# Three-pole indoor disconnector, 12 kV, 4000 A

**Who needs it, and why**
- Builders of switchgear cubicles need a hand-worked switch that isolates a live but unloaded circuit and leaves a gap people can see. A breaker in series breaks the load.

**Targets**
- Volume: 300 a year. Works cost at most 5,000 euros; tooling at most 100,000 euros.
- 4000 A continuous at 50 Hz, cooled by still air, with at most 700 W lost.
- Fault: 50 kA for 4 s and 125 kA peak, without opening or welding.
- Rules for 12 kV and 75 kV impulse: 125 mm of air between poles and to earth, 150 mm across the open gap, 240 mm of creepage over every insulating part.
- Mass: at most 200 kg.
- Room in any position: 620 mm along the current path, 1150 mm across the poles, 650 mm above the mounting face.
- Mounted level or upright. Stays open or closed if the operating rod comes off.
- Worked a few times a month; serviced yearly.

**What it must fit**
- Two cubicle members with M16 bolts at 350 x 880 mm, the 880 across the poles; 100 mm free behind the mounting face, between the members.
- Incoming busbars: two upright faces, 112 mm apart over the outside, each with four 18 mm holes on a 50 mm square, 25 mm from the end.
- Outgoing busbar: one upright face, six 18 mm holes, 80 mm across and 50 mm apart in height.
- Pole pitch: the busbars can follow anything up to 320 mm.
- Cubicle hand mechanism: a rod with a 12 mm pin on a 200 mm radius, at most 100 degrees of turn and 600 N. The rod's end stands up to 20 mm to either side of the part it drives. The mechanism carries padlock and interlock.
- Earth connection: M12.

## Design

**What the ratings ask for**

The rod gives 600 N at 200 mm, so I have 120 N m for three poles when it pulls square to the lever, and design the switch to need 115 N m at most. The loss limit of 700 W allows 14.6 microohms a pole. Copper is a small part of that: 260 mm of a 5600 mm² path is about 0.8 microohm. The loss sits in the joints, so each pole must have few joints, well pressed.

A 125 kA peak at a pitch of 300 mm gives about 10.4 kN per metre between poles. Over 0.55 m that is nearly 6 kN, or 3 kN sideways on each fixed contact.

**A knife that squeezes only when shut**

A blade drawn out endways would have to travel about 172 mm (the gap plus its grip in the jaw), back through the incoming busbar's place. A knife hinged at one end swings up into free height instead. I use two blades a pole, 52 mm apart, astride the fixed contacts. Parallel currents then pull them onto the contacts in a fault.

Fault current also tries to blow the contact faces apart, by an estimated 700 N a face. I want about twice that as pressure. If springs kept 1370 N on the faces all the time, friction at the jaw alone would cost 2 x 0.2 x 1370 N x 0.257 m = 141 N m a pole, more than the rod can give for all three. So the pressure must come off before the blades move, and the same shaft must do both jobs. The first 6 degrees of shaft turn release the clamp; the rest swings the blades.

**The clamp between the blades**

A link from the shaft lifts a slider between the blades by 10.5 mm. Two pairs of 19 mm toggle links fold, and four push rods retreat 2.5 mm. Each rod works a steel pressure plate that rocks on a tie bolt. The rod's arm is 87 mm and the heel's 17.5 mm, so 275 N at the rod becomes 1370 N on the blade over the contact. Two disc springs on each tie bolt supply the 1640 N sum. A thin third disc keeps about 65 N on the faces while they wipe.

Closed, the toggles stand 1 mm past centre, so the clamp holds itself. A return spring carries the slider up however the switch is mounted. A catch then holds it there during closing; without it, the links' pull would clamp the blades before they are seated. A stop pin in the jaw trips the catch at the end.

The tie bolts are stainless, so that bolts and steel plates form no magnetic ring round a phase.

**Copper: blades and fixed contacts**

Each blade is 300 x 140 x 20 mm. The pair carries 0.71 A/mm², or 0.83 A/mm² across the guide pin holes. Making them 30 mm thick would add 22 kg and about 25 N m at the shaft, which has no torque to spare.

Each fixed contact is one piece with its busbar terminal. A bolted-on terminal would put two more joints a pole in the current's path. The hinge end is forked for the two incoming faces; the jaw end is a flat pad. A shallow relief parts each contact face into two lands that share the current.

**Posts and pole pitch**

One epoxy post under each contact would take the 3 kN in bending: 3000 N x 208 mm on a 64 mm core is 24 MPa. Two posts 110 mm apart turn the tilt into 6.4 kN of push and pull, about 2 MPa over the core, and leave only a few MPa of bending. Six ribs bring the creepage over a 145 mm post to about 275 mm. The links ask for that height: over 130 mm posts they would be 15 mm shorter, and a closed crank arm would leave only about 230 mm of creepage on them. Steel backing plates carry the post bolts' pull to the legs of the frame rails.

A pole measures 159.4 mm over its tie bolts. With 125 mm of air, that would allow a pitch of 285 mm, but would leave the incoming busbars and their bolts only 24 mm a side. A 10 mm bar with M16 bolts, their heads outward on heavy and conical washers, takes about 30 mm. So the pitch is 300 mm, which gives 31.5 mm a side.

**Shaft, stops and lever**

The shaft lies 38 mm above the mounting face, with 143 mm cranks. Closed, the links' ends on them reach 81 mm behind it, into the free space there. Glass-epoxy links, 292 mm between centres, insulate the sliders from the cranks.

At 115 N m a 35 mm shaft twists about 0.3 degrees up to the farthest pole, or 0.5 mm at its slider. A 30 mm shaft would give almost 1 mm, all of the toggles' travel past centre. Eccentrics at the links' lower ends let each pole be set by 2 mm either way.

A cam on the shaft lands on two adjustable screws, 89 degrees apart. The lever is cranked 45 mm outward, which gives the earthed rod end its room beside the end pole and its busbar bolts.

**Processes at 300 a year**

- Fixed contacts: hot forged, then milled and silvered. The hinge contact weighs about 13 kg but would need a 39 kg block if cut from solid, 900 times a year. The cost aim rules that out. Forged copper is soft, so the bolts whose heads bear on it have heavy washers.
- Posts: 3,600 alike, filled epoxy gelled under pressure round brass inserts. That number carries a steel mould.
- Blades: sawn from hard-drawn bar, so only ends and holes are machined.
- Frame: rolled angle and folded 5 mm channel, welded.
- Crank arms, lever, toggle links, catches and pressure plates: laser-cut. Bends have an inside radius of at least the plate's thickness.
- Pins, collars, bushes and spacers: turned. Slider, cam, seats and jaw spacer: milled.

Bolts, washers, disc springs, dowels, spring pins and the toggles' lined bushes are bought.

**Order of assembly**

1. Weld the cranks to the shaft and lay it in the jig before the second end member goes on; the cranks could not pass the bearing holes. Weld and paint the frame.
2. Fit bearings, stops, cam, collar, lever and earth lead.
3. Shim and bolt on the posts.
4. Bolt the contacts to their seats, and the seats to the posts under a gauge bar.
5. Stack each blade pair with its clamp on the bench and lower it over its contacts.
6. Fit plates, tie bolts and springs, join the links to the cranks, set and test.

**Check against the brief**

- Loss: 3 x 4000² x 12 microohms = 576 W, an estimate; to be tested.
- 4000 A in still air: not shown. The temperature rise of joints and blades must be worked out before release, then tested.
- Fault rating: to be tested. Pressure is about twice the estimated repulsion.
- Air: 125 mm holds on nominal sizes only, with less than 3 mm to spare; to be tested on each switch. Poles stand 140.6 mm apart at the tie bolts, and about 127 mm at the busbar bolts' heads on 10 mm bars. To earth, the tightest place is about 128 mm, between those heads and the rod's end. The buyer has yet to name the bars' thickness: beyond 31.5 mm a side, bars and bolts come too close. The pitch must then grow again, within the 320 mm allowed, and the lever's outward crank with it; beyond 310 mm the end posts' feet would also overhang the rails.
- Open gap: met, at least 155 mm against 150, from the jaw's stop pin to the raised blades.
- Creepage: met over the posts, about 275 mm against 240. On the links, where a crank arm lies along the link when closed, about 244 mm with the eccentric in its middle, and only just met with it turned to pull the slider 2 mm lower: about 240.1 mm, which leaves nothing for tolerances. The arms should be made slimmer there.
- Mass: 178 kg, an estimate; to be weighed.
- Room: met. 550 mm long, 1021 mm wide, 579 mm high at the peak of the swing, 81 mm behind the mounting face; the limits are 620, 1150, 650 and 100 mm.
- Rod: 89 degrees of the 100 allowed, met. About 530 N at the pin with the rod square to the lever, and more at a slant, from assumed friction; to be tested. Slanted alike at both ends of the turn, it would take 530 / cos 44.5° = 743 N to clamp. So the lever is welded to its hub to suit the cubicle's rod, 15° off square to it when closed, which takes 530 / cos 15° = 549 N, or 595 N at the 115 N m I allow. That leaves 600 N x 0.2 m x cos 74° = 33 N m at the open end: enough for the blades mounted level, which need about 2 N m there and a little for friction. Mounted upright, missed: they need up to 105 N m there, so a balance spring, slack while the clamp works, must be worked out for each upright mounting.
- Holding without the rod: closed, the toggles hold: 1 mm past centre, they press each slider down with 4 x 275 N x 1/19 = 58 N, against 37 N from its return spring. Open and mounted upright, the blades' weight holds only if the hinges are at the bottom. Open and mounted level, missed in practice: the blades stand only 2 degrees past upright, which gives about 2 N m. The mechanism's lock acts through the rod, so a spring latch on the frame must hold the shaft open in every mounting, freed only by the rod's first pull. The model that follows has neither this latch nor the balance spring, and both hold up its release.
- Mountings (M16 slots at 350 x 880 mm), busbar holes (18 mm, four on a 50 mm square and six at 80 x 50 mm), pole pitch (300 mm) and M12 earth: met.
- Cost: not costed. Works cost and tooling must be priced against 5,000 and 100,000 euros before release. Forged contacts, one post and one seat for all places, and laser-cut parts serve it.

Two trade-offs remain. The disc springs are pressed by only 0.5 mm in all, because more travel would cost torque; 0.1 mm of wear takes about a fifth of the pressure, so it is reset at each service. And the cranks behind the feet mean that the switch cannot go on a flat wall.

design.py (build123d, millimetres) builds the pieces and their assembly, and ends with product, the parts list, where each made piece names the folder of its shop programs. Its other words: bodies: what moves as one, the first standing still; joins: how the copies of a body hold; joints: a tree, each at 0 in the pose drawn; stops: copies that meet at the end of a range; loops: pins that close a linkage; followers: pushed along until they touch; springs: their two ends; order: each copy with the way it comes from, and how far; show: about six seconds of the product at work; stands: false if it is held, hung or bolted down; mounted: what a wall, door or bench holds; yearly: how many are made in a year; spec: the ratings, loads, sizes and flows of such a product; tools: tool points with their payload; harnesses: wires and cables with their ends, holds and runs, cut to length. Part 1 of 2:

FILE: design.py
"""Three-pole indoor knife disconnector, 12 kV 4000 A, with toggle-clamped blades; drawn closed and clamped."""
import math

from build123d import *


rated_kv = 12

# Frame. x runs from the hinge terminals to the jaws, y along the shaft.
base_z = 81
frame_length, frame_inside = 440, 810
angle_leg, angle_wall, angle_root, angle_corner = 70, 6, 8, 8  # hot-rolled angle 70 x 70 x 6
slot_width, slot_length, slot_offset = 18, 28, 35  # for M16 bolts at 350 x 880
rail_width, rail_height, rail_wall, rail_edge, bend_radius = 90, 40, 5, 0.3, 5
rail_z = base_z + angle_leg
backing_width, backing_length, backing_thick, backing_corner = 65, 160, 10, 8
pole_pitch = 300  # leaves 31.5 a side for the incoming busbars and their bolts
poles = (-pole_pitch, 0, pole_pitch)
earth_y = -pole_pitch / 2
label_y = pole_pitch / 2
label_width, label_length, label_thick, label_corner = 44, 70, 1, 2
label_rivets, rivet_hole = (32, 58), 3.1

# Post insulators and their seats
post_x, post_pair, post_height = 175, 110, 145
post_foot_d, post_head_d, post_top_d, post_core_d, rib_d = 80, 84, 76, 64, 94
rib_count, rib_first, rib_pitch = 6, 37, 17.9
rib_tip, rib_flank, rib_tip_radius, rib_root_radius = 4.6, 10, 2.5, 3
insert_d, insert_length, insert_end, insert_neck_d, insert_neck = 30, 42, 6, 23, 12
foot_thread, head_thread = (16, 26), (12, 22)  # size and depth
seat_width, seat_length, seat_thick, seat_edge = 60, 145, 20, 1
shim_d, shim_thick = 70, 0.5  # picked in steps of 0.05 until the four posts of a pole stand level under a gauge bar
post_z = rail_z + shim_thick
seat_z = post_z + post_height
seat_bolt_pitch, seat_thread = 54, 10
seat_bolt_depth, seat_screw_sunk = 20, 15
# Contact screws are set to 20 kN and web bolts to 15 kN, which bear on the hot-forged copper with 42 MPa at most
contact_thread, contact_screw_pitch, contact_screw_depth = 12, 28, 31
heavy_washer, conical_washer = (10.5, 25, 4), (10.5, 23, 2.5, 2.7)  # bore, outside, thickness, height as fitted

# Terminals and fixed contacts
terminal_x = post_x + seat_width / 2  # the face that is bolted to the seat
terminal_thick, terminal_edge, edge_radius = 15, 1.5, 2
terminal_lift = 0.5  # its foot ends so far above the seat's underside, and leaves the posts' resin rims unloaded
terminal_hole, terminal_pitch = 18, 50  # for M16 busbar bolts, which go on heavy and conical washers too
fork_width, fork_height, fork_length, web_thick = 112, 168, 125, 25
fork_low, fork_nose, fork_corner, fork_root = 22, 134, 5, 9
fork_hole_end, fork_hole_low = 25, 50
pad_width, pad_height, pad_hole_across, pad_corner = 140, 163, 80, 4
fork_gap, fork_bevel, fork_bevel_stop = fork_width - 2 * terminal_thick, 1, 12  # the bevel of the leaves' inner edges stops short of the web
neck_width, neck_root, contact_back_x, contact_root = 36, 2, 152, 5  # the small root leaves room for the busbar bolts' washers
hinge_front_x, hinge_corner, jaw_front_x = 98, 20, 128
jaw_lead, jaw_lead_length, jaw_lip = 2, 10, 3
land_gap, land_height, land_root = 44, 0.4, 12  # a relief parts each contact face into two lands, which share the current
stop_pin_d, stop_pin_length, stop_pin_out, stop_pin_vent = 16, 42, 19, 5

# Blades; places on them count from the middle of the blade
blade_length, blade_height, blade_thick, blade_corner, blade_gap = 300, 140, 20, 12, 52
blade_z = seat_z + seat_thick + blade_height / 2
blade_face = blade_gap / 2 + blade_thick
tie_x, tie_d, tie_length, tie_shank = 117, 10, 153, 138  # the plain shank reaches through the disc springs
hinge_bush_d, hinge_bush_length = 16, 50
strip_length, strip_width, strip_lip, strip_thick = 258, 27, 17, 2.5
strip_screws, strip_screw_pitch, strip_screw_z, strip_thread = 6, 44, 56, 6
press_reach, press_gap, press_thick, press_rise = 137, 4, 5, 20
press_wide, press_narrow, press_straight, press_eye_d = 100, 38, 24, 8.5
press_hole_d, press_sink_d, press_sink_angle = 12.5, 22, 120  # the seat of the spherical washer
press_crease, press_set, press_swing = 104, 5, 2  # the narrow end is set outward from the crease
press_face, heel_radius = blade_face + press_rise, 1.5
ball_d, ball_bore, ball_thick, ball_radius = 21, 10.5, 4, 15  # spherical washer
ball_centre = press_face + ball_radius / math.sin(math.radians(press_sink_angle / 2)) - press_sink_d / 2 / math.tan(math.radians(press_sink_angle / 2))
ball_back = math.sqrt(ball_radius**2 - (ball_bore / 2) ** 2) - ball_thick  # from the sphere's centre to the washer's flat face
tie_face = ball_centre - ball_back
# Clamped, the discs pull 1640 N and each contact face has 1370 N. Released, the thin wipe spring rises and keeps about 65 N on the faces.
# They are set with the blades seated and released: the nut is run down until the wipe spring lies flat, and backed off one flat
disc_d, disc_bore, disc_thick, disc_fitted, disc_count = 20, 10.2, 1.25, 1.51, 2  # 1.75 high when free
wipe_thick = 0.4  # 0.9 high when free, and flat when clamped

# Clamp between the blades
guide_d, guide_x, guide_z, guide_float, guide_thread = 10, 16, 25, 0.8, (6, 15)
spacer_d, spacer_play = 14, 0.4
slider_thick, slider_play, slider_shoulder, slider_head = 21, 0.1, 21, 8
slider_stroke, past_centre, slider_root = 10.5, 1, 4.5
slider_overrun = 1  # the shaft's stop ends the stroke, so the slider's head never drags a clamped blade
slider_waist = guide_x - (guide_d + slider_play) / 2
tooth_x, tooth_z, tooth_height = 36, -58, 8
slider_eye_z, slider_eye_radius, slot_root = -77, 11, 1
toggle_length, toggle_width, toggle_thick, toggle_play, toggle_pin_d = 19, 12, 6, 0.3, 6
toggle_x = {side: guide_x - guide_d / 2 + toggle_play + k * (toggle_thick + toggle_play) for k, side in enumerate((-1, 1))}
knee_pin_length, toggle_pin_length, dowel_hole, toggle_bush_d = 50, 70, 5.98, 8
toggle_reach = math.sqrt(toggle_length**2 - past_centre**2)
rod_x, rod_d, rod_tail, rod_shoulder, rod_tip_d, rod_tip = 30, 12, 7, 48, 6, 10
catch_x, catch_z, catch_thick, catch_hub, catch_swing, catch_bite = 34, -18, 5, 12, 8, 4  # it lets go 0.5 before the blades seat
catch_tail_x, catch_tail, catch_root, catch_relief, catch_play, catch_chin = 116, 7, 3, 1, 0.5, 4
catch_throat, catch_ledge = tooth_x - catch_x, tooth_z + slider_stroke - catch_z - catch_play
block_from, block_to, block_step, block_pin_x = 70, 126, 118, 80
block_top, block_under, block_nose = 13, -9, -18
spring_x, spring_d, spring_wire, spring_coils, spring_fitted, spring_free, spring_pocket = 96, 10, 0.8, 8, 19, 35, 12
spring_z = block_nose + catch_tail
spigot_width, spigot_height, spigot_corner = 5, 5, 1.5
return_x, return_d, return_wire, return_coils, return_free = -31, 9, 1.25, 47.25, 74.5  # pulls the slider up with 37 N when clamped, and 27 N against its stop
return_tension = 6  # N, wound in; the spring's lengths count to the middle of its hooks' wire
hanger_z, hanger_d, hanger_length = 50, 6, 2 * blade_face - 0.6  # lies in both blades, shut in by their edge strips
anchor_z, anchor_d, anchor_length, anchor_depth, anchor_hole_depth = -50, 5, 25, 10, 14
return_z = anchor_z - (anchor_d + return_wire) / 2
return_fitted = hanger_z + (hanger_d + return_wire) / 2 - return_z
slider_guides = [(sx * guide_x, sz * guide_z) for sx in (-1, 1) for sz in (-1, 1)]
cross_pins = [*slider_guides, (catch_x, catch_z), (block_pin_x, 0)]

# Shaft, cranks and links
shaft_d, shaft_x, shaft_height, shaft_near, shaft_far, shaft_turn = 35, -98, 38, 476, 530, 89
shaft_z = base_z + shaft_height
crank_radius, crank_thick, crank_hub, crank_tip, crank_thread = 143, 5, 25, 11, 8  # opens the blades to 92 degrees, past their balance
link_length, link_width, link_thick, link_slot = 292, 35, 10, 10.5
eccentric_d, eccentric_throw, eccentric_flats, eccentric_head = 16, 2, 18, 7
crank_y = {-1: -link_slot / 2, 1: link_slot / 2 + eccentric_head}  # the inner faces of a pair of arms
link_pin_d, link_pin_length, link_pin_end, split_pin_d = 10, 40, 5.5, 3.2
wall_y = frame_inside / 2 + angle_wall
housing_d, housing_thick, housing_circle, housing_screw_start, housing_thread, housing_sink = 62, 10, 51, 60, 4, 9
bush_d, bush_hole, spot_face_d = 39, 39.2, housing_d + 1
bush_bore, bush_tight = 35.2, 0.06  # the bore allows for pressing in, and for a welded frame's bearings being out of line
end_float = 0.5  # at each collar; set when the shaft is cross-drilled in the welded frame
collar_y = wall_y + housing_thick + end_float
cam_hub_d, cam_length, cam_thick, cam_radius, cam_flank, cam_corner, cam_root = 45, 25, 10, 48, 5, 8, 3.5  # the flat flanks reach the stop screws' axes
collar_d, collar_length, collar_pin_d, collar_pin_at = 45, 16, 6, 8
stop_pitch, stop_offset, stop_thread, boss_d, boss_height = 76, 36, 8, 16, 8
stop_y = frame_inside / 2 + stop_offset
cam_angle = 90 - shaft_turn / 2  # the stop cam swings evenly about the upright

# Operating lever. The cubicle's hand mechanism works it by a rod, and carries the padlock and the interlock with the breaker
lever_y, lever_thick, lever_root, lever_tip, lever_length, lever_angle = 490, 10, 34, 18, 200, 35  # closed, it stands 15 degrees off square to the rod
lever_hole_d = 13  # for the rod's 12 mm pin
lever_knee, lever_offset, lever_slope, lever_bend = 80, 45, 30, 15  # cranked outward, so that the earthed operating rod stays clear of the end pole and its busbar bolts
hub_d, hub_length, hub_y, hub_pin_d, hub_pin_at = 52, 45, 482, 10, 33
bond_thread, bond_radius, bond_x = 8, 50, 20  # the earth lead's screws in lever and frame; their faces, the hub's seat and its pin are left bare

# Standard parts by thread
hexagon = {8: (13, 5.3, 6.8), 10: (16, 6.4, 8.4), 12: (18, 7.5, 10.8), 16: (24, 10, 14.8)}  # across flats, head, nut
cap_head = {6: (10, 5), 12: (18, 10)}  # head, key
washer = {6: (6.4, 12, 1.6), 8: (8.4, 16, 1.6), 10: (10.5, 20, 2), 12: (13, 24, 2.5)}  # bore, outside, thickness
lock_washer = {8: (8.1, 14.8, 2), 12: (12.2, 21.1, 2.5), 16: (16.2, 27.4, 3.5)}  # DIN 127, under hexagons
cap_washer = {6: (6.1, 9.9, 1.6), 12: (12.2, 18, 2.5)}  # DIN 7980, under cap heads
clear = {4: 4.5, 6: 6.6, 8: 9, 10: 11, 12: 13.5, 16: 17.5}
pitch = {4: 0.7, 6: 1, 8: 1.25, 10: 1.5, 12: 1.75, 16: 2}
tap_drill = {4: 3.3, 6: 5, 8: 6.8, 10: 8.5, 12: 10.2, 16: 14}
thin_nut = {10: 5}
counterbore = {12: 20}
tight, easy, free, weld_gap = 0.04, 0.1, 0.2, 0.3  # a press fit's interference; the play of a pivot, a sleeve and an eye that is welded on

ON = (Align.CENTER, Align.CENTER, Align.MIN)
UNDER = (Align.CENTER, Align.CENTER, Align.MAX)
SIDES = (-1, 1)


def polar(radius, angle, about=(0, 0)):
    return about[0] + radius * math.cos(math.radians(angle)), about[1] + radius * math.sin(math.radians(angle))


def arm_angle(pivot, arm, point, reach, way):
    """The angle of an arm whose end lies at reach from a point."""
    span = math.dist(pivot, point)
    opening = math.acos((arm**2 + span**2 - reach**2) / (2 * arm * span))
    return math.degrees(math.atan2(point[1] - pivot[1], point[0] - pivot[0]) + way * opening)


link_top = (0, blade_z + slider_eye_z)
crank_angle = arm_angle((shaft_x + eccentric_throw, shaft_z), crank_radius, link_top, link_length, -1)
crank_end = polar(crank_radius, crank_angle, (shaft_x, shaft_z))
link_low = (crank_end[0] + eccentric_throw, crank_end[1])  # the eccentrics stand in the middle of their setting
link_angle = math.degrees(math.atan2(link_top[1] - link_low[1], link_top[0] - link_low[0]))
shaft_pins = [*[(side * (collar_y + collar_pin_at), collar_pin_d) for side in SIDES], (hub_y + hub_pin_at, hub_pin_d)]


def unclamping_turn(stroke):
    """How far the shaft turns to lift the sliders by a stroke while the blades stay seated."""
    pivot = (shaft_x, shaft_z)
    start, end = [arm_angle(pivot, math.dist(pivot, link_low), (link_top[0], link_top[1] + lift), link_length, -1) for lift in (0, stroke)]
    return end - start


def tapped(thread, depth):
    """The room of a blind tapped hole, from z = 0 downward, with its drilled end."""
    drilled, r = depth + 3 * pitch[thread], tap_drill[thread] / 2
    with BuildPart(mode=Mode.PRIVATE) as room:
        with BuildSketch(Plane.XZ):
            Polygon((0, 0), (0, -drilled - 0.6 * r), (r, -drilled), (r, -depth), (thread / 2, -depth), (thread / 2, 0), align=None)
        revolve(axis=Axis.Z)
    return room.part


def tube(outside, bore, length, edge=0):
    with BuildPart() as ring:
        Cylinder(outside / 2, length, align=ON)
        Hole(bore / 2)
        if edge:
            chamfer(ring.edges().filter_by(GeomType.CIRCLE), edge)
    return ring.part


def tapered_arm(root, tip, length):
    """Two circles on the x axis and their tangents."""
    touch = math.degrees(math.acos((root - tip) / length))
    with BuildSketch(mode=Mode.PRIVATE) as arm:
        with BuildLine():
            hub = ThreePointArc(polar(root, touch), (-root, 0), polar(root, -touch))
            end = ThreePointArc(polar(tip, -touch, (length, 0)), (length + tip, 0), polar(tip, touch, (length, 0)))
            Line(hub @ 1, end @ 0)
            Line(end @ 1, hub @ 0)
        make_face()
    return arm.sketch


# ---------------------------------------------------------------- frame
def end_member(side):
    """The heel lies on the x axis, and the foot points to that side."""
    with BuildPart() as member:
        with BuildSketch(Plane.YZ) as section:
            corners = [(0, 0), (angle_leg, 0), (angle_leg, angle_wall), (angle_wall, angle_wall), (angle_wall, angle_leg), (0, angle_leg)]
            Polygon(*[(side * y, z) for y, z in corners][::side], align=None)
            fillet(section.vertices().sort_by_distance((side * angle_wall, angle_wall))[0], angle_root)
        extrude(amount=frame_length / 2, both=True)
        fillet(member.edges().filter_by(Axis.Y).group_by(Axis.Z)[-1], angle_corner)
        with BuildSketch():
            with Locations(*[(end * post_x, side * slot_offset) for end in SIDES]):
                SlotOverall(slot_length, slot_width)
            if side < 0:
                with Locations((shaft_x, -stop_offset)), GridLocations(stop_pitch, 0, 2, 1):
                    Circle(clear[stop_thread] / 2)  # under the stop screws
        extrude(amount=angle_wall, mode=Mode.SUBTRACT)
        with Locations(Plane((shaft_x, side * angle_wall, shaft_height), (1, 0, 0), (0, side, 0))):
            Cylinder(spot_face_d / 2, angle_root, align=ON, mode=Mode.SUBTRACT)  # spot face for the bearing
            Hole(bush_hole / 2, angle_wall)
            with PolarLocations(housing_circle / 2, 3, housing_screw_start):
                Hole(housing_thread / 2, angle_wall)
            if side > 0:
                with Locations((bond_x - shaft_x, 0)):
                    Hole(bond_thread / 2, angle_wall)
    return member.part


def make_stop_end_member():
    return end_member(-1)


def make_drive_end_member():
    return end_member(1)


def make_jaw_rail():
    with BuildPart() as rail:
        with BuildSketch(Plane.XZ) as section:
            Rectangle(rail_width, rail_height, align=(Align.CENTER, Align.MAX))
            with Locations((0, -rail_wall)):
                Rectangle(rail_width - 2 * rail_wall, rail_height, align=(Align.CENTER, Align.MAX), mode=Mode.SUBTRACT)
            fillet(section.vertices().group_by(Axis.Y)[-2], bend_radius)
            fillet(section.vertices().group_by(Axis.Y)[-1], bend_radius + rail_wall)
            chamfer(section.vertices().group_by(Axis.Y)[0], rail_edge)  # the cut edges are broken
        extrude(amount=frame_inside / 2, both=True)
        with GridLocations(0, pole_pitch, 1, 3), GridLocations(0, post_pair, 1, 2):
            Hole(clear[16] / 2)
    return rail.part


def make_hinge_rail():
    plain = make_jaw_rail()
    with BuildPart() as rail:
        add(plain)
        with Locations((0, earth_y)):  # M12 earthing point, on a bare pad
            Hole(clear[12] / 2)
        with Locations((0, label_y)), GridLocations(*label_rivets, 2, 2):
            Hole(rivet_hole / 2)
    return rail.part


def make_backing_plate():
    """Lies in the rail under a pair of posts, and takes the pull of their bolts in a fault out to the rail's legs."""
    with BuildPart() as plate:
        with BuildSketch():
            RectangleRounded(backing_width, backing_length, backing_corner)
            with GridLocations(0, post_pair, 1, 2):
                Circle(clear[foot_thread[0]] / 2, mode=Mode.SUBTRACT)
        extrude(amount=backing_thick)
    return plate.part


def make_post_shim():
    return tube(shim_d, clear[foot_thread[0]], shim_thick)


def make_stop_boss():
    return tube(boss_d, stop_thread, boss_height)


def make_rating_plate():
    with BuildPart() as plate:
        with BuildSketch():
            RectangleRounded(label_width, label_length, label_corner)
            with GridLocations(*label_rivets, 2, 2):
                Circle((rivet_hole + easy) / 2, mode=Mode.SUBTRACT)
        extrude(amount=label_thick)
    return plate.part


# ---------------------------------------------------------------- shaft and drive
def make_bearing_housing():
    with BuildPart() as housing:
        Cylinder(housing_d / 2, housing_thick, align=ON)
        chamfer(housing.edges().group_by(Axis.Z)[-1], 0.5)
        Hole(bush_d / 2)
        with Locations((0, 0, housing_thick)), PolarLocations(housing_circle / 2, 3, housing_screw_start):
            CounterSinkHole(clear[housing_thread] / 2, housing_sink / 2, counter_sink_angle=90)
    return housing.part


def make_shaft_bush():
    return tube(bush_d + bush_tight, bush_bore, housing_thick + angle_wall, 0.4)


def make_main_shaft():
    """Ground bar along z, with the middle pole at z = 0 and the lever's end up."""
    with BuildPart() as shaft:
        with Locations((0, 0, -shaft_near)):
            Cylinder((shaft_d - easy) / 2, shaft_near + shaft_far, align=ON)
        chamfer(shaft.edges().filter_by(GeomType.CIRCLE), 1)
        with BuildSketch(Plane.XZ):
            for z, d in shaft_pins:
                with Locations((0, z)):
                    Circle(d / 2)
        extrude(amount=shaft_d, both=True, mode=Mode.SUBTRACT)
    return shaft.part


def make_crank_arm():
    with BuildPart() as arm:
        extrude(tapered_arm(crank_hub, crank_tip, crank_radius), crank_thick)
        Hole((shaft_d - easy + weld_gap) / 2)
        with Locations((crank_radius, 0)):
            Hole((crank_thread + free) / 2)
    return arm.part


def make_link_eccentric():
    """The link's journal, bolted between the crank arms. It is turned until its pole's toggles stand past centre as the shaft meets its stop."""
    with BuildPart() as eccentric:
        with BuildSketch():
            RegularPolygon(eccentric_flats / 2, 6, major_radius=False)
        extrude(amount=-eccentric_head)
        Cylinder((eccentric_d - easy) / 2, link_slot, align=ON)
        chamfer(eccentric.edges().group_by(Axis.Z)[-1], 0.3)
        with Locations((0, eccentric_throw)):
            Hole((crank_thread + free) / 2)
    return eccentric.part


def make_stop_cam():
    """A collar with a lobe along x, whose flanks land on the two stop screws."""
    with BuildPart() as cam:
        with BuildSketch(Plane.XY.offset(cam_length - cam_thick)) as lobe:
            apex = (cam_flank / math.sin(math.radians(cam_angle)), 0)
            Polygon(apex, polar(2 * cam_radius, -cam_angle, apex), polar(2 * cam_radius, cam_angle, apex), align=None)
            Circle(cam_radius, mode=Mode.INTERSECT)
            fillet([lobe.vertices().sort_by(Axis.Y)[k] for k in (0, -1)], cam_corner)
            Circle(cam_hub_d / 2)
            fillet(lobe.vertices().filter_by(lambda v: v.X > 0 and math.hypot(v.X, v.Y) < cam_hub_d / 2 + 0.1), cam_root)
        extrude(amount=cam_thick)
        Cylinder(cam_hub_d / 2, cam_length, align=ON)
        Hole(shaft_d / 2)
        with Locations(Plane.XZ), Locations((0, collar_pin_at)):
            Hole(collar_pin_d / 2)
    return cam.part


def pinned_collar(outside, length, pin_d, pin_at):
    ring = tube(outside, shaft_d, length, 0.5)
    with BuildPart() as collar:
        add(ring)
        with Locations(Plane.XZ), Locations((0, pin_at)):
            Hole(pin_d / 2)
    return collar.part


def make_retaining_collar():
    return pinned_collar(collar_d, collar_length, collar_pin_d, collar_pin_at)


def make_lever_hub():
    return pinned_collar(hub_d, hub_length, hub_pin_d, hub_pin_at)


def make_operating_lever():
    run, mitre = lever_offset / math.tan(math.radians(lever_slope)), lever_thick / 2 * math.tan(math.radians(lever_slope / 2))
    inner, outer = [[(-hub_d, z), (lever_knee + x, z), (lever_knee + run + x, lever_offset + z), (lever_length + 2 * lever_tip, lever_offset + z)]
                    for x, z in ((mitre, 0), (-mitre, lever_thick))]
    plan = tapered_arm(lever_root, lever_tip, lever_length)
    with BuildPart() as lever:
        with BuildSketch(Plane.XZ) as section:
            Polygon(*inner, *outer[::-1], align=None)
            for inside, outside in ((outer[1], inner[1]), (inner[2], outer[2])):
                fillet(section.vertices().sort_by_distance(inside)[0], lever_bend)
                fillet(section.vertices().sort_by_distance(outside)[0], lever_bend + lever_thick)
        extrude(amount=hub_d, both=True)
        extrude(plan, 2 * lever_offset, both=True, mode=Mode.INTERSECT)
        Hole((hub_d + weld_gap) / 2)
        with Locations((bond_radius, 0)):
            Hole(bond_thread / 2)
        with Locations((lever_length, 0)):
            Hole(lever_hole_d / 2)
    return lever.part


def make_insulating_link():
    with BuildPart() as link:
        with BuildSketch():
            with Locations((link_length / 2, 0)):
                SlotCenterToCenter(link_length, link_width)
            Circle(eccentric_d / 2, mode=Mode.SUBTRACT)
            with Locations((link_length, 0)):
                Circle((link_pin_d + easy) / 2, mode=Mode.SUBTRACT)
        extrude(amount=link_thick)
    return link.part


# ---------------------------------------------------------------- posts, seats and fixed contacts
def insert_body():
    """An insert without its hole. Only its neck comes to the surface; the knurled, round-ended body is anchored under the resin."""
    neck, wide = insert_neck_d / 2, insert_d / 2
    with BuildPart(mode=Mode.PRIVATE) as body:
        with BuildSketch(Plane.XZ) as profile:
            Polygon((0, 0), (neck, 0), (neck, insert_neck), (wide, insert_neck + wide - neck), (wide, insert_length), (0, insert_length), align=None)
            fillet(profile.vertices().filter_by(lambda v: 0 < v.Y < insert_length), edge_radius)
            fillet(profile.vertices().sort_by_distance((wide, insert_length))[0], insert_end)
        revolve(axis=Axis.Z)
    return body.part


def insert(thread, depth):
    with BuildPart() as piece:
        add(insert_body())
        add(tapped(thread, depth), rotation=(180, 0, 0), mode=Mode.SUBTRACT)
    return piece.part


def make_foot_insert():
    return insert(*foot_thread)


def make_head_insert():
    return insert(*head_thread)


def make_post_insulator():
    def flank(d, rib, way):
        return d / 2, rib_first + rib * rib_pitch + way * (rib_tip + (rib_d - d) * math.tan(math.radians(rib_flank))) / 2

    ribs = [flank(d, rib, way) for rib in range(rib_count) for d, way in ((post_core_d, -1), (rib_d, -1), (rib_d, 1), (post_core_d, 1))]
    foot = [(0, 0), (post_foot_d / 2, 0), flank(post_foot_d, -1, 1), flank(post_core_d, -1, 1)]
    head = [flank(post_head_d, rib_count - 1, 1), (post_top_d / 2, post_height), (0, post_height)]
    with BuildPart() as post:
        with BuildSketch(Plane.XZ) as profile:
            Polygon(*foot, *ribs[:-1], *head, align=None)
            for d, radius in ((rib_d, rib_tip_radius), *[(d, rib_root_radius) for d in (post_core_d, post_head_d, post_top_d)], (post_foot_d, edge_radius)):
                fillet(profile.vertices().filter_by(lambda v: abs(v.X - d / 2) < 0.01), radius)
        revolve(axis=Axis.Z)
        add(insert_body(), mode=Mode.SUBTRACT)
        with Locations((0, 0, post_height)):
            add(insert_body(), rotation=(180, 0, 0), mode=Mode.SUBTRACT)
    return post.part


def make_contact_seat():
    """Bridges a pair of posts; a contact is screwed on from below, and its terminal lies against the +x face. One seat serves both ends of a pole."""
    with BuildPart() as seat:
        Box(seat_width, seat_length, seat_thick, align=ON)
        fillet(seat.edges().filter_by(Axis.Z), edge_radius)
        chamfer(seat.edges().group_by(Axis.Z)[-1], seat_edge)
        with Locations((0, 0, seat_thick)), GridLocations(0, post_pair, 1, 2):
            CounterBoreHole(clear[head_thread[0]] / 2, counterbore[head_thread[0]] / 2, seat_screw_sunk)
        with Locations(Rotation(X=180)), GridLocations(contact_screw_pitch, 0, 2, 1):
            CounterBoreHole(clear[contact_thread] / 2, counterbore[contact_thread] / 2, seat_screw_sunk)
        with Locations(Plane.YZ.offset(seat_width / 2)), Locations((0, seat_thick / 2)), GridLocations(seat_bolt_pitch, 0, 2, 1):
            add(tapped(seat_thread, seat_bolt_depth), mode=Mode.SUBTRACT)
    return seat.part


def terminal_fork():
    """Two leaves for the busbars, and the web that joins them; it lies against the seat at x = 0."""
    with BuildSketch(Plane.XZ, mode=Mode.PRIVATE) as outline:
        corners = [(0, terminal_lift), (0, fork_height), (-web_thick, fork_height), (-fork_length, fork_nose), (-fork_length, fork_low), (-web_thick, fork_low),
                   (-web_thick, terminal_lift)]
        corners = [(x, z - seat_thick) for x, z in corners]
        Polygon(*corners, align=None)
        for corner, radius in zip(corners, (edge_radius, edge_radius, fork_corner, fork_corner, fork_corner, fork_root, edge_radius)):
            fillet(outline.vertices().sort_by_distance(corner)[0], radius)
    with BuildPart(mode=Mode.PRIVATE) as leaf:
        extrude(Pos(Y=-fork_gap / 2) * outline.sketch, terminal_thick / 2)
        chamfer(leaf.edges().group_by(Axis.Y)[-1], fork_bevel)
    with BuildPart(mode=Mode.PRIVATE) as fork:
        extrude(outline.sketch, fork_width / 2, both=True)
        fillet(fork.edges().group_by(Axis.Y)[0] + fork.edges().group_by(Axis.Y)[-1], terminal_edge)
        with BuildSketch():
            with Locations((-web_thick, 0)):
                RectangleRounded(fork_length, fork_gap, neck_root, align=(Align.MAX, Align.CENTER))
            with Locations((-web_thick - fork_bevel_stop, 0)):
                Rectangle(fork_length, fork_gap + 2 * fork_bevel, align=(Align.MAX, Align.CENTER))
        extrude(amount=fork_height, both=True, mode=Mode.SUBTRACT)
        add(leaf.part)
        mirror(leaf.part, Plane.XZ)
        with Locations(Plane.XZ), Locations((fork_hole_end - fork_length, fork_hole_low - seat_thick)):
            with GridLocations(terminal_pitch, terminal_pitch, 2, 2, align=Align.MIN):
                Hole(terminal_hole / 2)
        with Locations(Plane.YZ), Locations((0, -seat_thick / 2)), GridLocations(seat_bolt_pitch, 0, 2, 1):
            Hole(clear[seat_thread] / 2, web_thick)
    return fork.part


def terminal_pad():
    """Lies against the seat at x = 0. No fastening stands on the busbar's face."""
    with BuildPart(mode=Mode.PRIVATE) as pad:
        with BuildSketch(Plane.YZ), Locations((0, terminal_lift - seat_thick)):
            RectangleRounded(pad_width, pad_height - terminal_lift, pad_corner, align=(Align.CENTER, Align.MIN))
        extrude(amount=-terminal_thick)
        fillet(pad.edges().group_by(Axis.X)[0] + pad.edges().group_by(Axis.X)[-1], edge_radius)
        with Locations(Plane.YZ), Locations((0, blade_height / 2)), GridLocations(pad_hole_across, terminal_pitch, 2, 3):
            Hole(terminal_hole / 2)
    return pad.part


def fixed_contact(front_x, height):
    """Neck and contact head, standing on z = 0; x runs from the terminal's face toward the blade."""
    back, front, flange = terminal_x - contact_back_x, terminal_x - front_x, neck_width / 2 + neck_root + 1
    with BuildPart(mode=Mode.PRIVATE) as contact:
        with BuildSketch() as plan:
            half = [(-terminal_thick / 2, -flange), (0, -flange), (0, -neck_width / 2), (back, -neck_width / 2), (back, -blade_gap / 2), (front, -blade_gap / 2)]
            Polygon(*half, *[(x, -y) for x, y in half[::-1]], align=None)
            for x, radius in ((0, neck_root), (back, contact_root)):
                fillet([plan.vertices().sort_by_distance((x, side * neck_width / 2))[0] for side in SIDES], radius)
        extrude(amount=height)
        fillet(contact.edges().group_by(Axis.Z)[-1].filter_by_position(Axis.X, -1, back + 1), edge_radius)
        with Locations((terminal_x - post_x, 0)), GridLocations(contact_screw_pitch, 0, 2, 1):
            add(tapped(contact_thread, contact_screw_depth), rotation=(180, 0, 0), mode=Mode.SUBTRACT)
    return contact.part


def land_reliefs():
    """The hollows between the lands, in a section across a contact's head."""
    with BuildSketch(mode=Mode.PRIVATE) as reliefs:
        with Locations((0, blade_height / 2)), GridLocations(blade_gap + 2 * (land_root - land_height), 0, 2, 1):
            SlotCenterToCenter(land_gap, 2 * land_root, rotation=90)
    return reliefs.sketch


# Each fixed contact is one piece with its terminal: a copper forging, machined bright
def make_hinge_contact():
    height, fork = fork_height - seat_thick, terminal_fork()
    with BuildPart() as contact:
        with BuildSketch(Plane.XZ):
            RectangleRounded(2 * (terminal_x - hinge_front_x), height, hinge_corner, align=(Align.CENTER, Align.MIN))
        extrude(amount=blade_gap / 2, both=True)
        fillet(contact.edges().group_by(Axis.Y)[0] + contact.edges().group_by(Axis.Y)[-1], edge_radius)
        extrude(Plane.YZ * land_reliefs(), terminal_x, both=True, mode=Mode.SUBTRACT)
        add(fixed_contact(hinge_front_x, height), mode=Mode.INTERSECT)
        add(fork)
        with Locations(Plane.XZ), Locations((terminal_x - tie_x, blade_height / 2)):
            Hole(hinge_bush_d / 2)
    return contact.part


def make_jaw_contact():
    height, pad = pad_height - seat_thick, terminal_pad()
    with BuildPart() as contact:
        with BuildSketch(Plane.YZ) as section:  # it narrows at the top, as a lead-in for the blades
            half = [(blade_gap / 2, 0), (blade_gap / 2, height - jaw_lead_length), (blade_gap / 2 - jaw_lead, height)]
            Polygon(*half, *[(-y, z) for y, z in half[::-1]], align=None)
            fillet(section.vertices().group_by(Axis.Y)[-1], jaw_lip)
            add(land_reliefs(), mode=Mode.SUBTRACT)
        extrude(amount=terminal_x - jaw_front_x, both=True)
        fillet(contact.edges().group_by(Axis.X)[-1], edge_radius)
        add(fixed_contact(jaw_front_x, height), mode=Mode.INTERSECT)
        add(pad)
        with Locations(Plane.YZ.offset(terminal_x - jaw_front_x)), Locations((0, blade_height / 2 + block_nose - stop_pin_d / 2)):
            Hole(stop_pin_d / 2, stop_pin_length - stop_pin_out)
    return contact.part


def make_hinge_bush():
    return tube(hinge_bush_d + tight, tie_d + easy, hinge_bush_length, 0.5)


def make_stop_pin():
    """The blade's seat on the jaw; it also trips the catch. Its bore lets the air out of the blind seat."""
    return tube(stop_pin_d + tight, stop_pin_vent, stop_pin_length, 0.5)


# ---------------------------------------------------------------- blades
def make_blade():
    with BuildPart() as blade:
        with BuildSketch():
            RectangleRounded(blade_length, blade_height, blade_corner)
        extrude(amount=blade_thick)
        fillet(blade.edges().group_by(Axis.Z)[0] + blade.edges().group_by(Axis.Z)[-1], edge_radius)
        with GridLocations(2 * tie_x, 0, 2, 1):
            Hole((tie_d + easy) / 2)
        with GridLocations(2 * rod_x, 0, 2, 1):
            Hole(rod_d / 2)
        with Locations(*cross_pins):
            Hole(guide_d / 2)
        with Locations((return_x, hanger_z)):
            Hole((hanger_d + free) / 2)
        with GridLocations(strip_screw_pitch, 2 * strip_screw_z, strip_screws, 2):
            Hole(strip_thread / 2)
    return blade.part


def make_edge_strip():
    """An angle that stiffens and cools the blade; its lip's outer face lies at y = 0."""
    with BuildPart() as strip:
        with BuildSketch(Plane.YZ) as section:
            Polygon((0, 0), (0, strip_lip), (-strip_thick, strip_lip), (-strip_thick, strip_thick), (-strip_width, strip_thick), (-strip_width, 0), align=None)
            fillet(section.vertices().sort_by_distance((-strip_thick, strip_thick))[0], strip_thick)
            fillet(section.vertices().sort_by_distance((0, 0))[0], 2 * strip_thick)
        extrude(amount=strip_length / 2, both=True)
        fillet(strip.edges().filter_by(Axis.Y).group_by(Axis.Z)[-1], edge_radius)  # against corona
        with Locations((0, strip_screw_z - blade_height / 2)), GridLocations(strip_screw_pitch, 0, strip_screws, 1):
            Hole(clear[strip_thread] / 2)
    return strip.part


def press_outline(reach):
    """The pressure plate's plan, from its narrow end out to a reach."""
    with BuildSketch(mode=Mode.PRIVATE) as outline:
        half = [(reach, press_wide / 2), (press_reach - press_straight, press_wide / 2), (press_gap / 2, press_narrow / 2)]
        Polygon(*half, *[(x, -y) for x, y in half[::-1]], align=None)
    return outline.sketch


def make_pressure_plate():
    """A lever that rocks on the tie bolt's spherical washer, and a magnetic lock in a fault. Its heel stands on z = 0; x counts from the middle of the blade."""
    heel, under = press_reach - press_thick, press_rise - press_thick
    tip, eye = [(x, under + (press_crease - x) * math.tan(math.radians(press_set))) for x in (press_gap / 2, rod_x)]
    crease = (press_crease + press_thick * math.tan(math.radians(press_set / 2)), press_rise)
    plan = press_outline(press_reach)
    with BuildPart() as plate:
        with BuildSketch(Plane.XZ) as section:
            Polygon((heel, 0), (press_reach, 0), (press_reach, press_rise), crease, polar(press_thick, 90 - press_set, tip), tip,
                    (press_crease, under), (heel, under), align=None)
            for inside, outside in (((heel, under), (press_reach, press_rise)), (crease, (press_crease, under))):
                fillet(section.vertices().sort_by_distance(inside)[0], bend_radius)
                fillet(section.vertices().sort_by_distance(outside)[0], bend_radius + press_thick)
            fillet(section.vertices().group_by(Axis.Y)[0], heel_radius)
        extrude(amount=press_wide / 2, both=True)
        extrude(plan, 2 * press_rise, mode=Mode.INTERSECT)
        fillet(plate.faces().sort_by(Axis.X)[0].edges().sort_by(SortBy.LENGTH)[:2], edge_radius)
        with Locations((tie_x, 0, press_rise)):
            CounterSinkHole(press_hole_d / 2, press_sink_d / 2, counter_sink_angle=press_sink_angle)
        with Locations(Location((eye[0], 0, eye[1]), (0, press_set, 0))):
            Hole(press_eye_d / 2)
    return plate.part


# ---------------------------------------------------------------- clamp
def make_guide_pin():
    """A little longer than the pair of blades is wide, so that they float on it."""
    length = 2 * blade_face + guide_float
    with BuildPart() as pin:
        Cylinder((guide_d - easy) / 2, length)
        chamfer(pin.edges().filter_by(GeomType.CIRCLE), 0.3)
        with Locations((0, 0, length / 2), Location((0, 0, -length / 2), (180, 0, 0))):
            add(tapped(*guide_thread), mode=Mode.SUBTRACT)
    return pin.part


def make_slider_spacer():
    return tube(spacer_d, guide_d + free, (blade_gap - slider_thick) / 2 - spacer_play, 0.3)


def make_catch_spacer():
    return tube(spacer_d, guide_d + free, (blade_gap - catch_thick) / 2 - spacer_play, 0.3)


def make_slider():
    """Runs between four guide pins: its head stands just over the upper pair when clamped, and its shoulders lift the blade by the lower pair."""
    pin_radius = (guide_d - easy) / 2
    head = guide_z + pin_radius + slider_overrun
    shoulder = -guide_z - pin_radius - slider_stroke
    upper = [(slider_shoulder, shoulder), (slider_waist, shoulder), (slider_waist, head), (slider_shoulder, head), (slider_shoulder, head + slider_head)]
    tooth = [(tooth_x, tooth_z), (tooth_x, tooth_z + tooth_height), (slider_shoulder, tooth_z + tooth_height)]
    fork = [(-slider_eye_radius, tooth_z), (-slider_eye_radius, slider_eye_z), (slider_eye_radius, slider_eye_z), (slider_eye_radius, tooth_z)]
    roots = [(side * x, z) for side in SIDES for x, z in (*upper[1:3], fork[-1])] + tooth[-1:]
    with BuildPart() as slider:
        with BuildSketch() as outline:
            Polygon(*fork, *tooth, *upper, *[(-x, z) for x, z in upper[::-1]], (-slider_shoulder, tooth_z), align=None)
            fillet([outline.vertices().sort_by_distance(root)[0] for root in roots], slider_root)
            fillet(outline.vertices().group_by(Axis.X)[-1], 0.5)
            fillet(outline.vertices().group_by(Axis.Y)[-1], edge_radius)
            with Locations((0, slider_eye_z)):
                Circle(slider_eye_radius)
                Circle((link_pin_d + easy) / 2, mode=Mode.SUBTRACT)
        extrude(amount=slider_thick / 2, both=True)
        with Locations(Plane.YZ), Locations((-past_centre, 0)):
            Hole(dowel_hole / 2)
        with Locations(Plane((-slider_shoulder, anchor_z, 0), z_dir=(-1, 0, 0))):
            Hole(anchor_d / 2, anchor_hole_depth)
        with BuildSketch(Plane.YZ), Locations((tooth_z, 0)):
            RectangleRounded(blade_height, link_slot, slot_root, align=(Align.MAX, Align.CENTER))
        extrude(amount=tooth_x, both=True, mode=Mode.SUBTRACT)
    return slider.part


def make_toggle_link():
    """Its bush turns on the knee pin at the origin; the toggle pin is pressed into its other eye."""
    with BuildPart() as link:
        with BuildSketch():
            with Locations((toggle_length / 2, 0)):
                SlotCenterToCenter(toggle_length, toggle_width)
            Circle(toggle_bush_d / 2, mode=Mode.SUBTRACT)
            with Locations((toggle_length, 0)):
                Circle(dowel_hole / 2, mode=Mode.SUBTRACT)
        extrude(amount=toggle_thick)
    return link.part


def make_push_rod():
    with BuildPart() as rod:
        with Locations((0, 0, -rod_tail)):
            Cylinder((rod_d - easy) / 2, rod_tail + rod_shoulder, align=ON)
        chamfer(rod.edges().filter_by(GeomType.CIRCLE), 0.5)
        Cylinder(rod_tip_d / 2, rod_shoulder + rod_tip, align=ON)
        chamfer(rod.edges().group_by(Axis.Z)[-1], 1)
        with Locations(Plane.YZ):
            Hole(toggle_bush_d / 2)
    return rod.part


def make_catch():
    """A bell crank, as tripped: the hook hangs beside the slider's tooth, and the tail lies on the jaw's stop pin."""
    nose, chin, back = catch_throat - catch_bite, catch_ledge - tooth_height, catch_hub - 1
    low, high, end = block_nose - catch_z, spring_z - catch_z, catch_tail_x - catch_x - catch_tail / 2
    seat = spring_x - catch_x
    with BuildPart() as catch:
        with BuildSketch() as outline:
            with Locations(Rotation(Z=catch_swing)):
                Polygon((catch_throat, 0), (catch_throat, catch_ledge), (nose, catch_ledge), (nose, chin + catch_chin), (nose + catch_chin, chin),
                        (back, chin), (back, 0), align=None)
                with Locations((catch_throat, catch_ledge)):
                    Circle(catch_relief, mode=Mode.SUBTRACT)
            Polygon((0, -catch_tail), (seat - spring_d, low), (end, low), (end, high), (seat - spring_d, high), (0, catch_tail), align=None)
            Circle(catch_hub)
            fillet(outline.vertices().sort_by_distance((0, 0))[:3], catch_root)
            with Locations((end, low + catch_tail / 2)):
                Circle(catch_tail / 2)
            with Locations((seat, high)):  # spigot in the spring
                RectangleRounded(spigot_width, 2 * spigot_height, spigot_corner)
            Circle(guide_d / 2, mode=Mode.SUBTRACT)
        extrude(amount=catch_thick)
    return catch.part


def make_jaw_spacer():
    """Keeps the blades' mouth open, seats the catch spring and lands on the stop pin."""
    with BuildPart() as block:
        with BuildSketch() as outline:
            Polygon((block_from, block_under), (block_step, block_under), (block_step, block_nose), (block_to, block_nose),
                    (block_to, block_top), (block_from, block_top), align=None)
            chamfer(outline.vertices().group_by(Axis.Y)[-1], edge_radius)
            with Locations((block_pin_x, 0), (tie_x, 0)):
                Circle((guide_d + free) / 2, mode=Mode.SUBTRACT)
        extrude(amount=(blade_gap - free) / 2, both=True)
        with Locations(Plane((spring_x, spring_z + spring_fitted, 0), z_dir=(0, -1, 0))):
            Cylinder(spring_pocket / 2, spring_fitted, align=ON, mode=Mode.SUBTRACT)
    return block.part


def make_catch_spring():
    return tube(spring_d, spring_d - 2 * spring_wire, spring_fitted)


def make_hanger_pin():
    return make_dowel(hanger_d, hanger_length)


def make_return_spring():
    """Carries the slider to the end of its stroke for the catch, and the blades onto their seat, however the switch is mounted."""
    coil = tube(return_d, return_d - 2 * return_wire, return_fitted)
    with BuildPart() as spring:
        add(coil)
        for plane, z, d in ((Plane.XZ, anchor_z, anchor_d), (Plane.YZ, hanger_z, hanger_d)):
            with Locations(plane), Locations((0, z - return_z)):
                Hole(d / 2)
    return spring.part


# ---------------------------------------------------------------- standard parts
def hexagon_body(flats, height):
    with BuildPart(mode=Mode.PRIVATE) as body:
        Cylinder(0.58 * flats, height, align=ON)
        chamfer(body.edges().filter_by(GeomType.CIRCLE), 0.06 * flats)
        with BuildSketch():
            RegularPolygon(flats / 2, 6, major_radius=False)
        extrude(amount=height, mode=Mode.INTERSECT)
    return body.part


def make_hexagon_bolt(thread, length):
    with BuildPart() as bolt:
        add(hexagon_body(*hexagon[thread][:2]))
        Cylinder(thread / 2, length, align=UNDER)
        chamfer(bolt.edges().group_by(Axis.Z)[0], 0.6)
    return bolt.part


def make_nut(thread, height=None):
    with BuildPart() as nut:
        add(hexagon_body(hexagon[thread][0], height or hexagon[thread][2]))
        Hole(thread / 2)
    return nut.part


def make_cap_screw(thread, length):
    head, key = cap_head[thread]
    with BuildPart() as screw:
        Cylinder(head / 2, thread, align=ON)
        Cylinder(thread / 2, length, align=UNDER)
        chamfer(screw.edges().group_by(Axis.Z)[0] + screw.edges().group_by(Axis.Z)[-1], 0.6)
        with BuildSketch(Plane.XY.offset(thread)):
            RegularPolygon(key / 2, 6, major_radius=False)
        extrude(amount=-0.55 * thread, mode=Mode.SUBTRACT)
    return screw.part


def make_countersunk_screw(thread, length):
    head = 1.12 * thread
    with BuildPart() as screw:
        with BuildSketch(Plane.XZ):
            Polygon((0, 0), (0, -length), (thread / 2, -length), (thread / 2, thread / 2 - head), (head, 0), align=None)
        revolve(axis=Axis.Z)
        with BuildSketch():
            RegularPolygon(0.31 * thread, 6, major_radius=False)
        extrude(amount=-0.45 * thread, mode=Mode.SUBTRACT)
    return screw.part


def make_washer(bore, outside, thick):
    return tube(outside, bore, thick)


def make_lock_washer(thread, series=lock_washer):
    bore, outside, thick = series[thread]
    with BuildPart() as ring:
        Cylinder(outside / 2, thick, align=ON)
        Hole(bore / 2)
        with Locations(Location((outside / 2, 0, thick / 2), (30, 0, 0))):
            Box(outside / 2, 0.6, 4 * thick, mode=Mode.SUBTRACT)
    return ring.part


def make_disc_spring(bore=disc_bore, outside=disc_d, thick=disc_thick, height=disc_fitted):
    with BuildPart() as disc:
        with BuildSketch(Plane.XZ):
            Polygon((outside / 2, 0), (outside / 2, thick), (bore / 2, height), (bore / 2, height - thick), align=None)
        revolve(axis=Axis.Z)
    return disc.part


def make_spherical_washer():
    """Hangs under its flat face."""
    with BuildPart() as ring:
        with BuildSketch(Plane.XZ):
            with Locations((0, ball_back)):
                Circle(ball_radius)
            with Locations((ball_bore / 2, 0)):
                Rectangle((ball_d - ball_bore) / 2, ball_radius, align=(Align.MIN, Align.MAX), mode=Mode.INTERSECT)
        revolve(axis=Axis.Z)
    return ring.part


def make_dowel(d, length):
    with BuildPart() as pin:
        Cylinder(d / 2, length, align=ON)
        chamfer(pin.edges().filter_by(GeomType.CIRCLE), 0.6)
    return pin.part


def make_toggle_bush():
    return tube(toggle_bush_d, toggle_pin_d + easy / 2, toggle_thick, 0.2)


def make_anchor_pin():
    with BuildPart() as pin:
        with BuildSketch(Plane.XZ):
            with BuildLine():
                head = TangentArc((0, 3), (4.4, 0), tangent=(1, 0))
                Polyline(head @ 1, (anchor_d / 2, 0), (anchor_d / 2, -anchor_length), (0, -anchor_length), head @ 0)
            make_face()
        revolve(axis=Axis.Z)
        chamfer(pin.edges().group_by(Axis.Z)[0], 0.6)
    return pin.part


def make_spring_pin(d, length):
    """Along y, about its middle."""
    with BuildPart() as pin:
        with BuildSketch(Plane.XZ):
            Circle(d / 2)
            Circle(0.3 * d, mode=Mode.SUBTRACT)
            Rectangle(d, 0.12 * d, align=(Align.MIN, Align.CENTER), mode=Mode.SUBTRACT)
        extrude(amount=length / 2, both=True)
    return pin.part


def make_link_pin():
    """It has no head, so that it can be drawn out under the blade's edge."""
    with BuildPart() as pin:
        Cylinder(link_pin_d / 2, link_pin_length)
        chamfer(pin.edges().filter_by(GeomType.CIRCLE), 1)
        with Locations(Plane.XZ), GridLocations(0, link_pin_length - 2 * link_pin_end, 1, 2):
            Hole(split_pin_d / 2)
    return pin.part


def make_split_pin():
    """Along y through the link pin, with its eye up and its legs bent apart."""
    wire, out = 1.15, link_pin_d / 2 + 0.3
    with BuildPart() as pin:
        with BuildSketch():
            Rectangle(2 * wire, 2 * out + 2 * wire)
            with Locations((0, out + 2.6)):
                Circle(2.8)
                Circle(2.8 - wire, mode=Mode.SUBTRACT)
            with Locations(*[Location((0, -out - wire / 2), angle) for angle in (-30, -150)]):
                Rectangle(7, wire, align=(Align.MIN, Align.CENTER))
        extrude(amount=1, both=True)
    return pin.part


def make_rivet():
    grip = label_thick + rail_wall
    with BuildPart() as rivet:
        with BuildSketch(Plane.XZ):
            with BuildLine():
                head = TangentArc((0, 1.8), (2.6, 0), tangent=(1, 0))
                tail = TangentArc((0, -grip - 1.8), (2.6, -grip), tangent=(1, 0))
                Polyline(head @ 1, (1.5, 0), (1.5, -grip), tail @ 1)
                Line(head @ 0, tail @ 0)
            make_face()
        revolve(axis=Axis.Z)
    return rivet.part


# ---------------------------------------------------------------- places
def at(x, y, z, up=(0, 0, 1), along=(1, 0, 0)):
    """The piece's z points along up, and its x along along."""
    return Location(Plane((x, y, z), along, up))


def facing(side, x, y, z, angle=0):
    """The piece's z points to that side in y, and its x rises by the angle."""
    c, s = polar(1, angle)
    return at(x, y, z, (0, side, 0), (c, 0, s))


def endwise(end, x, y, z):
    """The piece's z points to that end in x, and its y up."""
    return at(x, y, z, (end, 0, 0), (0, end, 0))


DOWN = (0, 0, -1)
seats = [(end, y) for end in SIDES for y in poles]  # the hinge row first
posts = [(end * post_x, y + side * post_pair / 2) for end, y in seats for side in SIDES]
flanks = [(y, side) for y in poles for side in SIDES]
ties = [(end * tie_x, y) for y in poles for end in SIDES]
stop_screws = [shaft_x + end * stop_pitch / 2 for end in SIDES]
crank_faces = {side: [facing(side, crank_end[0], y + crank_y[side] + side * crank_thick, crank_end[1]) for y in poles] for side in SIDES}
fork_faces = [facing(side, link_top[0], y + side * slider_thick / 2, link_top[1], 90 + 90 * side) for y, side in flanks]
backing_z = rail_z - rail_wall - backing_thick
web_faces = [endwise(-1, -terminal_x - web_thick, y + side * seat_bolt_pitch / 2, seat_z + seat_thick / 2) for y, side in flanks]
bond_at = polar(bond_radius, lever_angle, (shaft_x, shaft_z))
bond_faces = [facing(-1, bond_at[0], lever_y, bond_at[1], lever_angle - 60), facing(1, bond_x, wall_y, shaft_z, 135)]  # the lead leaves each along its x
knees = [at(end * toggle_x[side], y, blade_z - past_centre, (end, 0, 0), (0, side * toggle_reach, past_centre)) for y, side in flanks for end in SIDES]
seat_bores = [at(x, y, seat_z + seat_thick - seat_screw_sunk) for x, y in posts]
contact_bores = [at(end * post_x + side * contact_screw_pitch / 2, y, seat_z + seat_screw_sunk, DOWN) for end, y in seats for side in SIDES]
strip_seats = [facing(side, 0, y + side * (blade_face + strip_thick), blade_z) * place
               for y, side in flanks for place in GridLocations(strip_screw_pitch, 2 * strip_screw_z, strip_screws, 2)]
guide_ends = [facing(side, x, y + side * (blade_face + guide_float / 2), blade_z + z) for y, side in flanks for x, z in cross_pins]
disc_face = tie_face + wipe_thick
nut_face = disc_face + disc_count * disc_fitted + washer[tie_d][2]

if __name__ == "__main__":
    stop_boss, rivet, housing, shaft_bush, crank_arm = make_stop_boss(), make_rivet(), make_bearing_housing(), make_shaft_bush(), make_crank_arm()
    post, low_insert, top_insert, seat = make_post_insulator(), make_foot_insert(), make_head_insert(), make_contact_seat()
    hinge_contact, jaw_contact, hinge_bush, stop_pin = make_hinge_contact(), make_jaw_contact(), make_hinge_bush(), make_stop_pin()
    blade, edge_strip, pressure_plate, link = make_blade(), make_edge_strip(), make_pressure_plate(), make_insulating_link()
    guide_pin, slider_spacer, catch_spacer, jaw_spacer = make_guide_pin(), make_slider_spacer(), make_catch_spacer(), make_jaw_spacer()
    slider, toggle_link, push_rod, catch, catch_spring = make_slider(), make_toggle_link(), make_push_rod(), make_catch(), make_catch_spring()
    knee_pin, toggle_pin, collar_pin = make_dowel(toggle_pin_d, knee_pin_length), make_dowel(toggle_pin_d, toggle_pin_length), make_spring_pin(collar_pin_d, 45)
    return_spring, hanger_pin, anchor_pin, toggle_bush = make_return_spring(), make_hanger_pin(), make_anchor_pin(), make_toggle_bush()
    link_pin, split_pin, disc_spring = make_link_pin(), make_split_pin(), make_disc_spring()
    wipe_spring, terminal_washer, terminal_lock_washer = make_washer(disc_bore, disc_d, wipe_thick), make_washer(*heavy_washer), make_disc_spring(*conical_washer)
    backing_plate, eccentric, spherical_washer, post_shim = make_backing_plate(), make_link_eccentric(), make_spherical_washer(), make_post_shim()
    m4_screw, m6_screw = make_countersunk_screw(4, 16), make_cap_screw(6, 16)
    contact_screw, m12_screw = make_cap_screw(12, 35), make_cap_screw(12, 25)
    stop_screw, web_bolt, bond_screw = make_hexagon_bolt(8, 35), make_hexagon_bolt(10, 45), make_hexagon_bolt(8, 16)
    crank_bolt, post_bolt, tie_bolt = make_hexagon_bolt(8, 40), make_hexagon_bolt(16, 40), make_hexagon_bolt(tie_d, tie_length)

    m8_nut, m10_thin_nut = make_nut(8), make_nut(tie_d, thin_nut[tie_d])
    m6_washer, m8_washer, m10_washer, m12_washer = make_washer(*washer[6]), make_washer(*washer[8]), make_washer(*washer[10]), make_washer(*washer[12])
    m8_lock_washer, m16_lock_washer = make_lock_washer(8), make_lock_washer(16)
    m6_cap_washer, m12_cap_washer = make_lock_washer(6, cap_washer), make_lock_washer(12, cap_washer)

    assembly = Compound(children=[
        at(0, -frame_inside / 2, base_z) * make_stop_end_member(),  # Stop end member-1
        at(0, frame_inside / 2, base_z) * make_drive_end_member(),  # Drive end member-1
        at(-post_x, 0, rail_z) * make_hinge_rail(),  # Hinge rail-1
        at(post_x, 0, rail_z) * make_jaw_rail(),  # Jaw rail-1
        *[at(x, -stop_y, base_z + angle_wall) * stop_boss for x in stop_screws],  # Stop boss
        *[at(x, -stop_y, base_z + angle_wall + boss_height) * m8_nut for x in stop_screws],  # Stop nut
        *[at(x, -stop_y, shaft_z + cam_flank - hexagon[8][1]) * stop_screw for x in stop_screws],  # Stop screw
        at(-post_x, label_y, rail_z) * make_rating_plate(),  # Rating plate-1
        *[at(-post_x, label_y, rail_z + label_thick) * place * rivet for place in GridLocations(*label_rivets, 2, 2)],  # Rivet
        *[at(-post_x, earth_y, rail_z + k * washer[12][2]) * m12_washer for k in range(2)],  # Earth washer
        at(-post_x, earth_y, rail_z + 2 * washer[12][2]) * make_hexagon_bolt(12, 30),  # Earth bolt-1
        at(-post_x, earth_y, rail_z - rail_wall, DOWN) * make_lock_washer(12),  # Earth lock washer-1
        at(-post_x, earth_y, rail_z - rail_wall - lock_washer[12][2], DOWN) * make_nut(12),  # Earth nut-1

        *[facing(side, shaft_x, side * wall_y, shaft_z) * housing for side in SIDES],  # Bearing housing
        *[facing(side, shaft_x, side * frame_inside / 2, shaft_z) * shaft_bush for side in SIDES],  # Shaft bush
        *[facing(side, shaft_x, side * (wall_y + housing_thick), shaft_z) * place * m4_screw
          for side in SIDES for place in PolarLocations(housing_circle / 2, 3, housing_screw_start)],  # Housing screw
        facing(1, shaft_x, 0, shaft_z, cam_angle) * make_main_shaft(),  # Main shaft-1
        *[facing(side, shaft_x, y + crank_y[side], shaft_z, crank_angle) * crank_arm for y, side in flanks],  # Crank arm
        facing(-1, shaft_x, -collar_y, shaft_z, cam_angle) * make_stop_cam(),  # Stop cam-1
        facing(1, shaft_x, collar_y, shaft_z, cam_angle) * make_retaining_collar(),  # Retaining collar-1
        *[facing(side, shaft_x, side * (collar_y + collar_pin_at), shaft_z, cam_angle) * collar_pin for side in SIDES],  # Collar pin
        facing(1, shaft_x, hub_y, shaft_z, cam_angle) * make_lever_hub(),  # Lever hub-1
        facing(1, shaft_x, lever_y, shaft_z, lever_angle) * make_operating_lever(),  # Operating lever-1
        facing(1, shaft_x, hub_y + hub_pin_at, shaft_z, cam_angle) * make_spring_pin(hub_pin_d, 50),  # Hub pin-1
        *[place * m8_washer for place in bond_faces],  # Bond washer
        *[place * Pos(Z=washer[8][2]) * m8_lock_washer for place in bond_faces],  # Bond lock washer
        *[place * Pos(Z=washer[8][2] + lock_washer[8][2]) * bond_screw for place in bond_faces],  # Bond screw
        *[facing(-1, link_low[0], y + link_thick / 2, link_low[1], link_angle) * link for y in poles],  # Insulating link
        *[facing(-1, link_low[0], y + link_slot / 2, link_low[1], 90) * eccentric for y in poles],  # Link eccentric
        *[place * crank_bolt for place in crank_faces[1]],  # Crank bolt
        *[place * m8_lock_washer for place in crank_faces[-1]],  # Crank lock washer
        *[place * Pos(Z=lock_washer[8][2]) * m8_nut for place in crank_faces[-1]],  # Crank nut
        *[facing(-1, link_top[0], y, link_top[1]) * link_pin for y in poles],  # Link pin
        *[place * m10_washer for place in fork_faces],  # Link washer
        *[place * Pos(Z=(link_pin_length - slider_thick) / 2 - link_pin_end) * split_pin for place in fork_faces],  # Split pin

        *[at(x, y, rail_z) * post_shim for x, y in posts],  # Post shim
        *[at(x, y, post_z) * post for x, y in posts],  # Post insulator
        *[at(x, y, post_z) * low_insert for x, y in posts],  # Foot insert
        *[at(x, y, seat_z, DOWN) * top_insert for x, y in posts],  # Head insert
        *[at(end * post_x, y, backing_z) * backing_plate for end, y in seats],  # Backing plate
